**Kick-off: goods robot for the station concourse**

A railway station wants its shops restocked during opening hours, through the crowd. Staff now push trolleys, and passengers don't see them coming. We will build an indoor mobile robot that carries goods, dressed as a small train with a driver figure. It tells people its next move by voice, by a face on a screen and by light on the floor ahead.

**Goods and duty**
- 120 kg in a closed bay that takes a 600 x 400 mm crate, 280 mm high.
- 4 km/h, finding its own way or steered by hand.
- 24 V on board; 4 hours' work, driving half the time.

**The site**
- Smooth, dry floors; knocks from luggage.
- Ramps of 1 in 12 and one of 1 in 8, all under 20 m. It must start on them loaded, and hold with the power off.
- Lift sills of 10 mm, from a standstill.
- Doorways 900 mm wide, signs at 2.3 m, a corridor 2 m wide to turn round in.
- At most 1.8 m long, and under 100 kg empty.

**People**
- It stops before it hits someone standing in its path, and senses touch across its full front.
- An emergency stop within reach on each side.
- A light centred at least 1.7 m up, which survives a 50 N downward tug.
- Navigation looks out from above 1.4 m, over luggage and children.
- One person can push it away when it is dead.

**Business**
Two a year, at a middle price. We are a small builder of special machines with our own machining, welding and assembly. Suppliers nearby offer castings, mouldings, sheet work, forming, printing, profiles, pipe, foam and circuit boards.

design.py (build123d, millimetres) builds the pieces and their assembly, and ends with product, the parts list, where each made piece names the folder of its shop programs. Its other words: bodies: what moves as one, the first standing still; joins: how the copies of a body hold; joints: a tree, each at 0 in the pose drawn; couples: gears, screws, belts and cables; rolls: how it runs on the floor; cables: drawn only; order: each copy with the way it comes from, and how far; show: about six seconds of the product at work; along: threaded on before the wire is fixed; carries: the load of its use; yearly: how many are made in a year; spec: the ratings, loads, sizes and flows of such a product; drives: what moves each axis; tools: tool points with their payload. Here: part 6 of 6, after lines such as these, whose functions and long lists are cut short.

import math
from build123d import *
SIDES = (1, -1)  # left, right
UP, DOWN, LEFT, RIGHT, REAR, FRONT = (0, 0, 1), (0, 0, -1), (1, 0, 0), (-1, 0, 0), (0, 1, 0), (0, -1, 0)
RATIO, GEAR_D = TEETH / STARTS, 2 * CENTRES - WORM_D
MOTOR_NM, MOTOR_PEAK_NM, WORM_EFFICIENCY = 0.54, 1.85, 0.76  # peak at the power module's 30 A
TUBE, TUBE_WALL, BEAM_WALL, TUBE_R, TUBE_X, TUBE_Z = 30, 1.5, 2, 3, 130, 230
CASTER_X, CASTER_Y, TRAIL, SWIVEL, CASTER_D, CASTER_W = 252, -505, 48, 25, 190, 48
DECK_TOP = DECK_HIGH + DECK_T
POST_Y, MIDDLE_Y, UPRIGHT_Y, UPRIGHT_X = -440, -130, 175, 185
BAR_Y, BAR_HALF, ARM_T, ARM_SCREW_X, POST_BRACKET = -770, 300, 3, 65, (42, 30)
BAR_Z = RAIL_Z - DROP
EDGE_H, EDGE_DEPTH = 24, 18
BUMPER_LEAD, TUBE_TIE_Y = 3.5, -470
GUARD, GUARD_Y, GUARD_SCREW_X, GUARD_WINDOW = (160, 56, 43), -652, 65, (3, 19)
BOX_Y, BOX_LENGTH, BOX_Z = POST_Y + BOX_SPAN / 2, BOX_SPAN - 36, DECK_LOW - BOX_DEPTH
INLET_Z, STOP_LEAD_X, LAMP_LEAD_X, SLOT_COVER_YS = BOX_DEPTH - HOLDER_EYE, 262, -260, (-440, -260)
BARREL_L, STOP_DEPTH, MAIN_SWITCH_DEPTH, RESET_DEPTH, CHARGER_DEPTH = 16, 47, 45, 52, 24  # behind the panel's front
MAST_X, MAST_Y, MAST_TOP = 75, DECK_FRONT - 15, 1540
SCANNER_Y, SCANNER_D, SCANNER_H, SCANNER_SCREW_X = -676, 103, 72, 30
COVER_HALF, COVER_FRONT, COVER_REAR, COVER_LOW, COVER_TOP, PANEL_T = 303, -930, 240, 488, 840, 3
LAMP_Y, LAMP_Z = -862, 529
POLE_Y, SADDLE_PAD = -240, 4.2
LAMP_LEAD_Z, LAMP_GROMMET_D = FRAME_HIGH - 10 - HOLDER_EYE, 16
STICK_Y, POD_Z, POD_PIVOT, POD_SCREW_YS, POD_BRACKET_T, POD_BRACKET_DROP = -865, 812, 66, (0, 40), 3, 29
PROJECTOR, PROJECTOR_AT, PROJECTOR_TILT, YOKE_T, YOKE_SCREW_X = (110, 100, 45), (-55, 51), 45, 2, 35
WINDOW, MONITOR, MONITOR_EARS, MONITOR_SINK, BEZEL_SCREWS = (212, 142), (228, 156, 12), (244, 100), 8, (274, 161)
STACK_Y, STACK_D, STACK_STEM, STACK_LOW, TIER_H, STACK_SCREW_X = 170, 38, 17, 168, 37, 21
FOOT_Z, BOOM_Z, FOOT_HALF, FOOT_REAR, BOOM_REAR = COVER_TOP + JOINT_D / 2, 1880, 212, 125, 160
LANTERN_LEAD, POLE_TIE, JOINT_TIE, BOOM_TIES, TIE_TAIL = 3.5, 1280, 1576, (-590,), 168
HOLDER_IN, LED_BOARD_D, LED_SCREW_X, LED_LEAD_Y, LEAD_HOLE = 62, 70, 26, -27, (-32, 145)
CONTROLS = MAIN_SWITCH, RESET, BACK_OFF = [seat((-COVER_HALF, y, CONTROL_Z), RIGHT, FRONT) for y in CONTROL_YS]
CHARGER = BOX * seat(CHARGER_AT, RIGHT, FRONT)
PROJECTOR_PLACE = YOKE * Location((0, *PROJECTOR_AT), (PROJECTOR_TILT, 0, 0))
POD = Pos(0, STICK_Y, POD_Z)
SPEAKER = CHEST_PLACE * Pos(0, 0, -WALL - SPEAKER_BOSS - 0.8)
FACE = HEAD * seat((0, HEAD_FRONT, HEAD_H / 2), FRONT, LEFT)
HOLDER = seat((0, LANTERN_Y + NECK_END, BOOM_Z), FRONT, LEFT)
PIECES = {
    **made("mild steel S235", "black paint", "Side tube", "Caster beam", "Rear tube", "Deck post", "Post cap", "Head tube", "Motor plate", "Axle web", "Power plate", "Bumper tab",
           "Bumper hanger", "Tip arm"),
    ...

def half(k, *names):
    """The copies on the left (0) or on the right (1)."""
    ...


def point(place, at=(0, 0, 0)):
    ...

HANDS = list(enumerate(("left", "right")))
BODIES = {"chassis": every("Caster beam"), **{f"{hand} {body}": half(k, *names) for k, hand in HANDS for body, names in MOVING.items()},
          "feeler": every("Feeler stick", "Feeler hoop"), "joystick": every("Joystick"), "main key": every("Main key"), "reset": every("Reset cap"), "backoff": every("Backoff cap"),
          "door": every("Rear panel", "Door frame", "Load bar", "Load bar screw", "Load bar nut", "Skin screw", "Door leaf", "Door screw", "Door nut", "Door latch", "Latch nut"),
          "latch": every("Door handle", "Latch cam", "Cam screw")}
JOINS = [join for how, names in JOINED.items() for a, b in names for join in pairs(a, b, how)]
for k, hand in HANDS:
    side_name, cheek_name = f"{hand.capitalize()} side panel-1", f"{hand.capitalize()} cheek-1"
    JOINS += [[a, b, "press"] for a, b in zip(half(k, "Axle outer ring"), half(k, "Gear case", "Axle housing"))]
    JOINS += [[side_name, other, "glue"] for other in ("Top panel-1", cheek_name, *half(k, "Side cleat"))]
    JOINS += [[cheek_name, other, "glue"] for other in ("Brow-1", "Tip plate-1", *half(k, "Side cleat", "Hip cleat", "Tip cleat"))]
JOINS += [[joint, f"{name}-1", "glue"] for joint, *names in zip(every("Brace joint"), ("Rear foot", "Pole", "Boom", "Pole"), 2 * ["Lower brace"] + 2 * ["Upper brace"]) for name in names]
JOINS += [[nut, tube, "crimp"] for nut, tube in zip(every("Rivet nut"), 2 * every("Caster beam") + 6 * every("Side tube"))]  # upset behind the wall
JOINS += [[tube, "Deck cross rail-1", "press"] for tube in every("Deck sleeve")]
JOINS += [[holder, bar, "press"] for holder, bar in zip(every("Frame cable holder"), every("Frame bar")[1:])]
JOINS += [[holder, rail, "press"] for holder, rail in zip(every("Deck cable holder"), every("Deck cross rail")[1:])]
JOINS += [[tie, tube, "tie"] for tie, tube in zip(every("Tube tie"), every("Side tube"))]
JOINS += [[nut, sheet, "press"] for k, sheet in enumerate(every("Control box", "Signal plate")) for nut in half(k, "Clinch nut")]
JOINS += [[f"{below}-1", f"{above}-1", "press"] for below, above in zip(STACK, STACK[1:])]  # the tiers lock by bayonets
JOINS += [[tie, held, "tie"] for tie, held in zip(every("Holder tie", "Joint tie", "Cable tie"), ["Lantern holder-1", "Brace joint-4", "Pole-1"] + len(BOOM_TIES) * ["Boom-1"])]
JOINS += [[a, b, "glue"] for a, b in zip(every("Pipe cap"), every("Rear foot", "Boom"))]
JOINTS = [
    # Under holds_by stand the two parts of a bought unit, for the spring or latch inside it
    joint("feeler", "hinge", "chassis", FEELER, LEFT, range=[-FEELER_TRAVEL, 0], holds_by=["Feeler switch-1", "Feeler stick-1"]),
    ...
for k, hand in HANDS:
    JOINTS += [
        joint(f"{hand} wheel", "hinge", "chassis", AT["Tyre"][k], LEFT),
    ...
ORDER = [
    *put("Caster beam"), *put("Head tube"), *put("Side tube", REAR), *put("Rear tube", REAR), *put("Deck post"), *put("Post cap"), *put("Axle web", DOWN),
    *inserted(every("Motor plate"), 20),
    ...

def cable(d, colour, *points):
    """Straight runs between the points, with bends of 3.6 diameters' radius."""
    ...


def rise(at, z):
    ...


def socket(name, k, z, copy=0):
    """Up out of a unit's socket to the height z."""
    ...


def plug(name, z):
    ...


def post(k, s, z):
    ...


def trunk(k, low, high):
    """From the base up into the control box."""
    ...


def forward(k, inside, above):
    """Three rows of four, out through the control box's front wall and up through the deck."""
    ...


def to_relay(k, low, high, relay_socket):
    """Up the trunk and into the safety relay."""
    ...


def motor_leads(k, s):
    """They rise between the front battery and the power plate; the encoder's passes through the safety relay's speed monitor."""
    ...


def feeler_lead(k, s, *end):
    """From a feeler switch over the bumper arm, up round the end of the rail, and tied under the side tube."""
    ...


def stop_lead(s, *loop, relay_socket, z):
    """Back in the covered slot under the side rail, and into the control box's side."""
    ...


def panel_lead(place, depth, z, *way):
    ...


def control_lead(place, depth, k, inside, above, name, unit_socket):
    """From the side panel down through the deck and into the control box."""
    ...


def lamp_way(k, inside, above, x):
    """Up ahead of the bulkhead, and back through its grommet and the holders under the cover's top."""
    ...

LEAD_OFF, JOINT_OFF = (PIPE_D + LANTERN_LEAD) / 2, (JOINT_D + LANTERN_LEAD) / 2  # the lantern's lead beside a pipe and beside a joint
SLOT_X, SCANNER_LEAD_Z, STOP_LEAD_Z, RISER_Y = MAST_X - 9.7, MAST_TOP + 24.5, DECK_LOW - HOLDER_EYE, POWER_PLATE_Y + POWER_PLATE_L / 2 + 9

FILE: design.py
ON_ARM_Z, BEHIND_BEAM_Y = BAR_Z - 15 + BUMPER_LEAD / 2, CASTER_Y + TUBE / 2 + 4
SPARE_LOOP = [(STOP_LEAD_X + x, y, z) for x, y, z in ((2.5, -180, STOP_LEAD_Z), (2.5, 196, STOP_LEAD_Z), (2.5, 196, 290), (-2.5, 118, 290), (-2.5, 118, STOP_LEAD_Z))]
# Supply rails; the frame is tied to neither pole, as on a wheelchair, and the charger stays outside
#   24 V, 33 Ah, two batteries in series; both poles go to the distribution box, which has three outlets:
#     drives, 50 A breaker, 6 mm2, through two contactors in series to the power module, which feeds each motor (30 A peak, 2 x 2.5 mm2)
#       and, through the brake relay, each brake (0.38 A)
#     controls, 10 A fuse, 2 x 1 mm2, to the main converter, whose outlets the key switch turns on: safety relay with the safety scanner,
#       interface board and signal converter
#     charging socket, 10 A fuse, 2 x 1 mm2; on charge the rail stands at 29.4 V, and everything on it takes 32 V or more
#   12 V, 5 A, from the main converter: navigation computer, and through it the scanner on the mast
#   12 V, 5 A and 5 V, 5 A, from the signal converter: projector, amplifier and loudspeaker; signal computer and monitor
#   5 V, 0.5 A, on the interface board: its controller and both encoders, each on an input of its own
# The safety relay reads both stop buttons (two channels each), both feeler switches, the safety edge (on its 8k2 evaluator), the safety scanner,
# both encoders, the switch at each freewheel lever (two cores of the brake's lead, passed on at the brake relay) and the charging socket's third pin,
# which the charger's plug bridges.
# Its outputs hold the two contactors, the brake relay and the power module's enable; it reads their mirror contacts back, and won't reset if one sticks.
# Any input cuts the drives and opens both poles of each brake coil, so that the springs close the brakes, until the reset button is pressed.
# The reset moves nothing: the cart starts only from the keypad, with the joystick centred. The joystick is an input of the power module.
# The cart may exceed the creep speed of 0.3 m/s only forward, and while the safety scanner's warning field is clear; otherwise the relay sets the
# power module's speed limit, which binds joystick and computer alike, and trips if the encoders show more. It holds the nose's swing to 0.3 m/s too.
# Above creep the protective field reaches 700 ahead of the nose, and the empty cart stops from 4 km/h within 580 on a friction of 0.4.
# At creep it reaches 200 ahead of the nose, 92 beyond the hoop, and the feeler trips 80 ahead of the nose. On the level the cart then stops within 70 and 50.
# At the foot of a 1 in 8 ramp the creep field meets the floor, and the cart waits there to be steered on with the back-off button held.
# While the back-off button is held, the relay passes over feeler, edge and scanner, and lets the joystick reverse at 0.1 m/s.
# Forward, it then passes over the scanner alone, at the same 0.1 m/s; feeler and edge still stop the cart.
# The interface board switches the stack light, both indicators and the lantern at 24 V.
CABLES = [
    cable(6, "black", *post(0, 1, 300), *post(1, 1, 300)[::-1]),
    cable(6, "red", *post(0, -1, 298), (-58, -235, 298), *socket("Breaker", 0, 298)[::-1]),
    cable(6, "black", *post(1, -1, 306), (-50, -235, 306), *socket("Breaker", 1, 306)[::-1]),
    cable(6, "black", *socket("Breaker", 2, 290), *socket("Power module", 2, 290)[::-1]),
    cable(6, "red", *socket("Breaker", 5, 288), *socket("Contactor", 0, 288)[::-1]),
    cable(6, "red", *socket("Contactor", 1, 297), *socket("Contactor", 1, 297, 1)[::-1]),
    cable(6, "red", *socket("Contactor", 0, 292, 1), *socket("Power module", 6, 292)[::-1]),
    cable(5, "black", *socket("Breaker", 3, 287), *trunk(5, 287, 432), *socket("Main converter", 1, 432)[::-1]),
    cable(5, "black", *socket("Breaker", 4, 276), *trunk(6, 276, point(CHARGER)[2] + 5), point(CHARGER, (0, 0, -CHARGER_DEPTH - 30)), point(CHARGER, (0, 0, -CHARGER_DEPTH))),
    control_lead(MAIN_SWITCH, MAIN_SWITCH_DEPTH, 4, 461, 563, "Main converter", 3),
    control_lead(RESET, RESET_DEPTH, 8, 473, 560, "Safety relay", 9),
    control_lead(BACK_OFF, RESET_DEPTH, 7, 456, 616, "Safety relay", 16),
    panel_lead(CHARGER, CHARGER_DEPTH, 479, *socket("Safety relay", 5, 479)[::-1]),
    *[cable(4, "black", *socket(name, k, low, copy), *to_relay(way, low, high, output)) for name, k, copy, way, low, high, output in (
        ("Contactor", 2, 0, 1, 307, 433, 10), ("Contactor", 2, 1, 8, 307, 463, 11), ("Brake relay", 0, 0, 9, 299, 435, 6), ("Power module", 5, 0, 3, 309, 448, 0))],
    cable(4, "grey", *socket("Power module", 4, 293), *trunk(11, 293, 473), *plug("drive link", 473)[::-1]),
    *motor_leads(0, 1), *motor_leads(1, -1),
    feeler_lead(0, 1, *to_relay(2, 258, 442, 3)), feeler_lead(1, -1, *to_relay(12, 258, 439, 7)),
    cable(BUMPER_LEAD, "black", *rise((38, BAR_Y - 15 - EDGE_DEPTH / 2, BAR_Z - EDGE_H / 2), 106), (38, -725, 106), (38, -690, ON_ARM_Z), *rise((38, BEHIND_BEAM_Y, ON_ARM_Z), 292),
          *to_relay(0, 292, 452, 1)),
    cable(5, "yellow", (-38, GUARD_Y + GUARD[1] / 2, 98), *rise((-38, BEHIND_BEAM_Y, 98), 262), *to_relay(13, 262, 454, 8)),
    stop_lead(1, *SPARE_LOOP, relay_socket=15, z=459),
    stop_lead(-1, relay_socket=14, z=456),
    cable(4, "black", *socket("Main converter", 2, 437), *socket("Navigation computer", 0, 437)[::-1]),
    cable(4, "black", *socket("Main converter", 0, 440), *socket("Safety relay", 13, 440)[::-1]),
    cable(4, "black", *socket("Main converter", 5, 419), (-10, BOX_Y - 27, 419), *plug("supply", 419)[::-1]),
    cable(4, "grey", *socket("Navigation computer", 3, 457), *plug("computer link", 457)[::-1]),
    cable(5, "black", *socket("Main converter", 4, 458), *forward(3, 458, 614), *socket("Signal converter", 3, 614)[::-1]),
    cable(4, "grey", *socket("Navigation computer", 1, 452), *forward(5, 452, 665), *socket("Signal computer", 4, 665)[::-1]),
    cable(5, "black", *socket("Navigation computer", 2, 457), *forward(0, 457, 649), (-30, MAST_Y + 45, 660), *rise((30, MAST_Y, 700), 1100), *rise((SLOT_X, MAST_Y, 1170), 1440),
          (47, MAST_Y, 1485), (36, MAST_Y + 21, 1512), (20, MAST_Y + 21, SCANNER_LEAD_Z), (0, MAST_Y - 5, SCANNER_LEAD_Z), (0, SCANNER_Y + SCANNER_D / 2, SCANNER_LEAD_Z)),
    *[cable(3, "black", *plug(f"{hand} indicator", inside), *forward(way, inside, LAMP_Z - 6 * k), (-130 - 8 * k, MAST_Y + 20, LAMP_Z), (-130 - 8 * k, -690, LAMP_Z),
            (SIDES[k] * 200, -720, LAMP_Z), (SIDES[k] * 200, LAMP_Y, LAMP_Z), (SIDES[k] * (COVER_HALF - 42), LAMP_Y, LAMP_Z))
      for (k, hand), way, inside in zip(HANDS, (2, 1), (476, 449))],
    cable(4, "black", *plug("stack light", 462), *lamp_way(9, 462, 601, -2.5), (LAMP_LEAD_X - 2.5, STACK_Y, LAMP_LEAD_Z),
          *rise((0, STACK_Y, LAMP_LEAD_Z), COVER_TOP + STACK_LOW - 20)),
    cable(LANTERN_LEAD, "white", *plug("lantern", 466), *lamp_way(11, 466, 634, 2.5), (LAMP_LEAD_X + 2.5, LEAD_HOLE[1], LAMP_LEAD_Z), *rise((*LEAD_HOLE, LAMP_LEAD_Z), 880),
          (-JOINT_OFF, 46, 925), (-JOINT_OFF, -120, 997), (-JOINT_OFF, POLE_Y, 1130), (-14, POLE_Y - 14, 1175), *rise((0, POLE_Y - LEAD_OFF, 1230), 1520),
          *rise((0, POLE_Y - JOINT_OFF, 1550), BOOM_Z - 24), (0, POLE_Y - 150, BOOM_Z - 27), (0, -530, BOOM_Z - LEAD_OFF), (0, -640, BOOM_Z - LEAD_OFF), (0, -720, BOOM_Z + LED_LEAD_Y),
          point(HOLDER, (0, LED_LEAD_Y, HOLDER_IN))),
    cable(5, "black", *socket("Power module", 3, 305), *trunk(4, 305, 475), *forward(10, 475, 628), (-30, MAST_Y + 30, 650), *rise((0, MAST_Y - 60, 700), POD_Z + 14), point(POD, (0, 86, 14))),
    cable(4, "black", *socket("Signal converter", 2, 556), *socket("Signal computer", 3, 556)[::-1]),
    cable(4, "black", *socket("Signal converter", 1, 575), *socket("Amplifier", 2, 575)[::-1]),
    cable(3, "grey", *socket("Signal computer", 2, 552), *socket("Amplifier", 1, 552)[::-1]),
    *[cable(4, colour, *socket(name, 0, 630), (x, MAST_Y + 30, 630), point(PROJECTOR_PLACE, (x, PROJECTOR[1] / 2 + 50, 0)), point(PROJECTOR_PLACE, (x, PROJECTOR[1] / 2, 0)))
      for name, x, colour in (("Signal converter", -15, "black"), ("Signal computer", 20, "grey"))],
    cable(4, "grey", *socket("Signal computer", 1, 660), *rise((15, MAST_Y, 720), point(FACE)[2]), point(FACE, (15, 0, -MONITOR_SINK - MONITOR[2]))),
    cable(3, "black", *socket("Amplifier", 0, 690), (0, MAST_Y + 60, 720), *rise((0, MAST_Y, 760), 925), point(SPEAKER, (0, 0, -32))),
]
product = {
    "name": "Station goods carrier",
    "yearly": 2,
    "pieces": PIECES,
    "bodies": BODIES,
    "joins": JOINS,
    "joints": JOINTS,
    "couples": [{"follows": f"{hand} rotor", "drive": f"{hand} wheel", "ratio": -RATIO, "between": half(k, "Worm", "Worm wheel")} for k, hand in HANDS],
    # The speed is the controller's limit of 4 km/h; the motors could give 7 km/h
    "drives": [{"joint": f"{hand} wheel", "by": half(k, "Motor", "Armature"), "rated": round(MOTOR_NM * RATIO * WORM_EFFICIENCY, 1),
                "peak": round(MOTOR_PEAK_NM * RATIO * WORM_EFFICIENCY, 1), "speed": 490, "brake": True} for k, hand in HANDS],
    "rolls": {"along": list(FRONT), "wheels": [[f"{hand} wheel", *half(k, "Tyre")] for k, hand in HANDS] + [[f"{hand} caster wheel", *half(k, "Caster tyre")] for k, hand in HANDS]},
    "tools": [{"on": "Deck plate-1", "at": [0, MIDDLE_Y, DECK_TOP], "payload_kg": 120}],  # spread over the deck and ahead of the axle
    "carries": [{"on": ["Deck plate-1"], "newtons": 1200}],
    "cables": CABLES,
    "order": ORDER,
    "show": [
        {"light": True, "seconds": 0.3},
        {"move": {"left caster": -SWIVEL, "right caster": -SWIVEL, "joystick.tilt": 15}, "seconds": 0.7},
        {"move": {"roll": 700}, "seconds": 1.2},
        {"move": {"roll": 900}, "seconds": 0.8},
        {"move": {"feeler": -15, "joystick.tilt": 0}, "seconds": 0.4},
        {"move": {"backoff": 4, "roll": 800, "feeler": 0, "left caster": 180 - SWIVEL, "right caster": 180 - SWIVEL}, "seconds": 1},
        {"move": {"backoff": 0, "latch": 90}, "seconds": 0.5},
        {"move": {"door": 100}, "seconds": 1.2},
    ],
    "spec": {"grams": 76000, "volts": 24, "run_hours": 4},
}
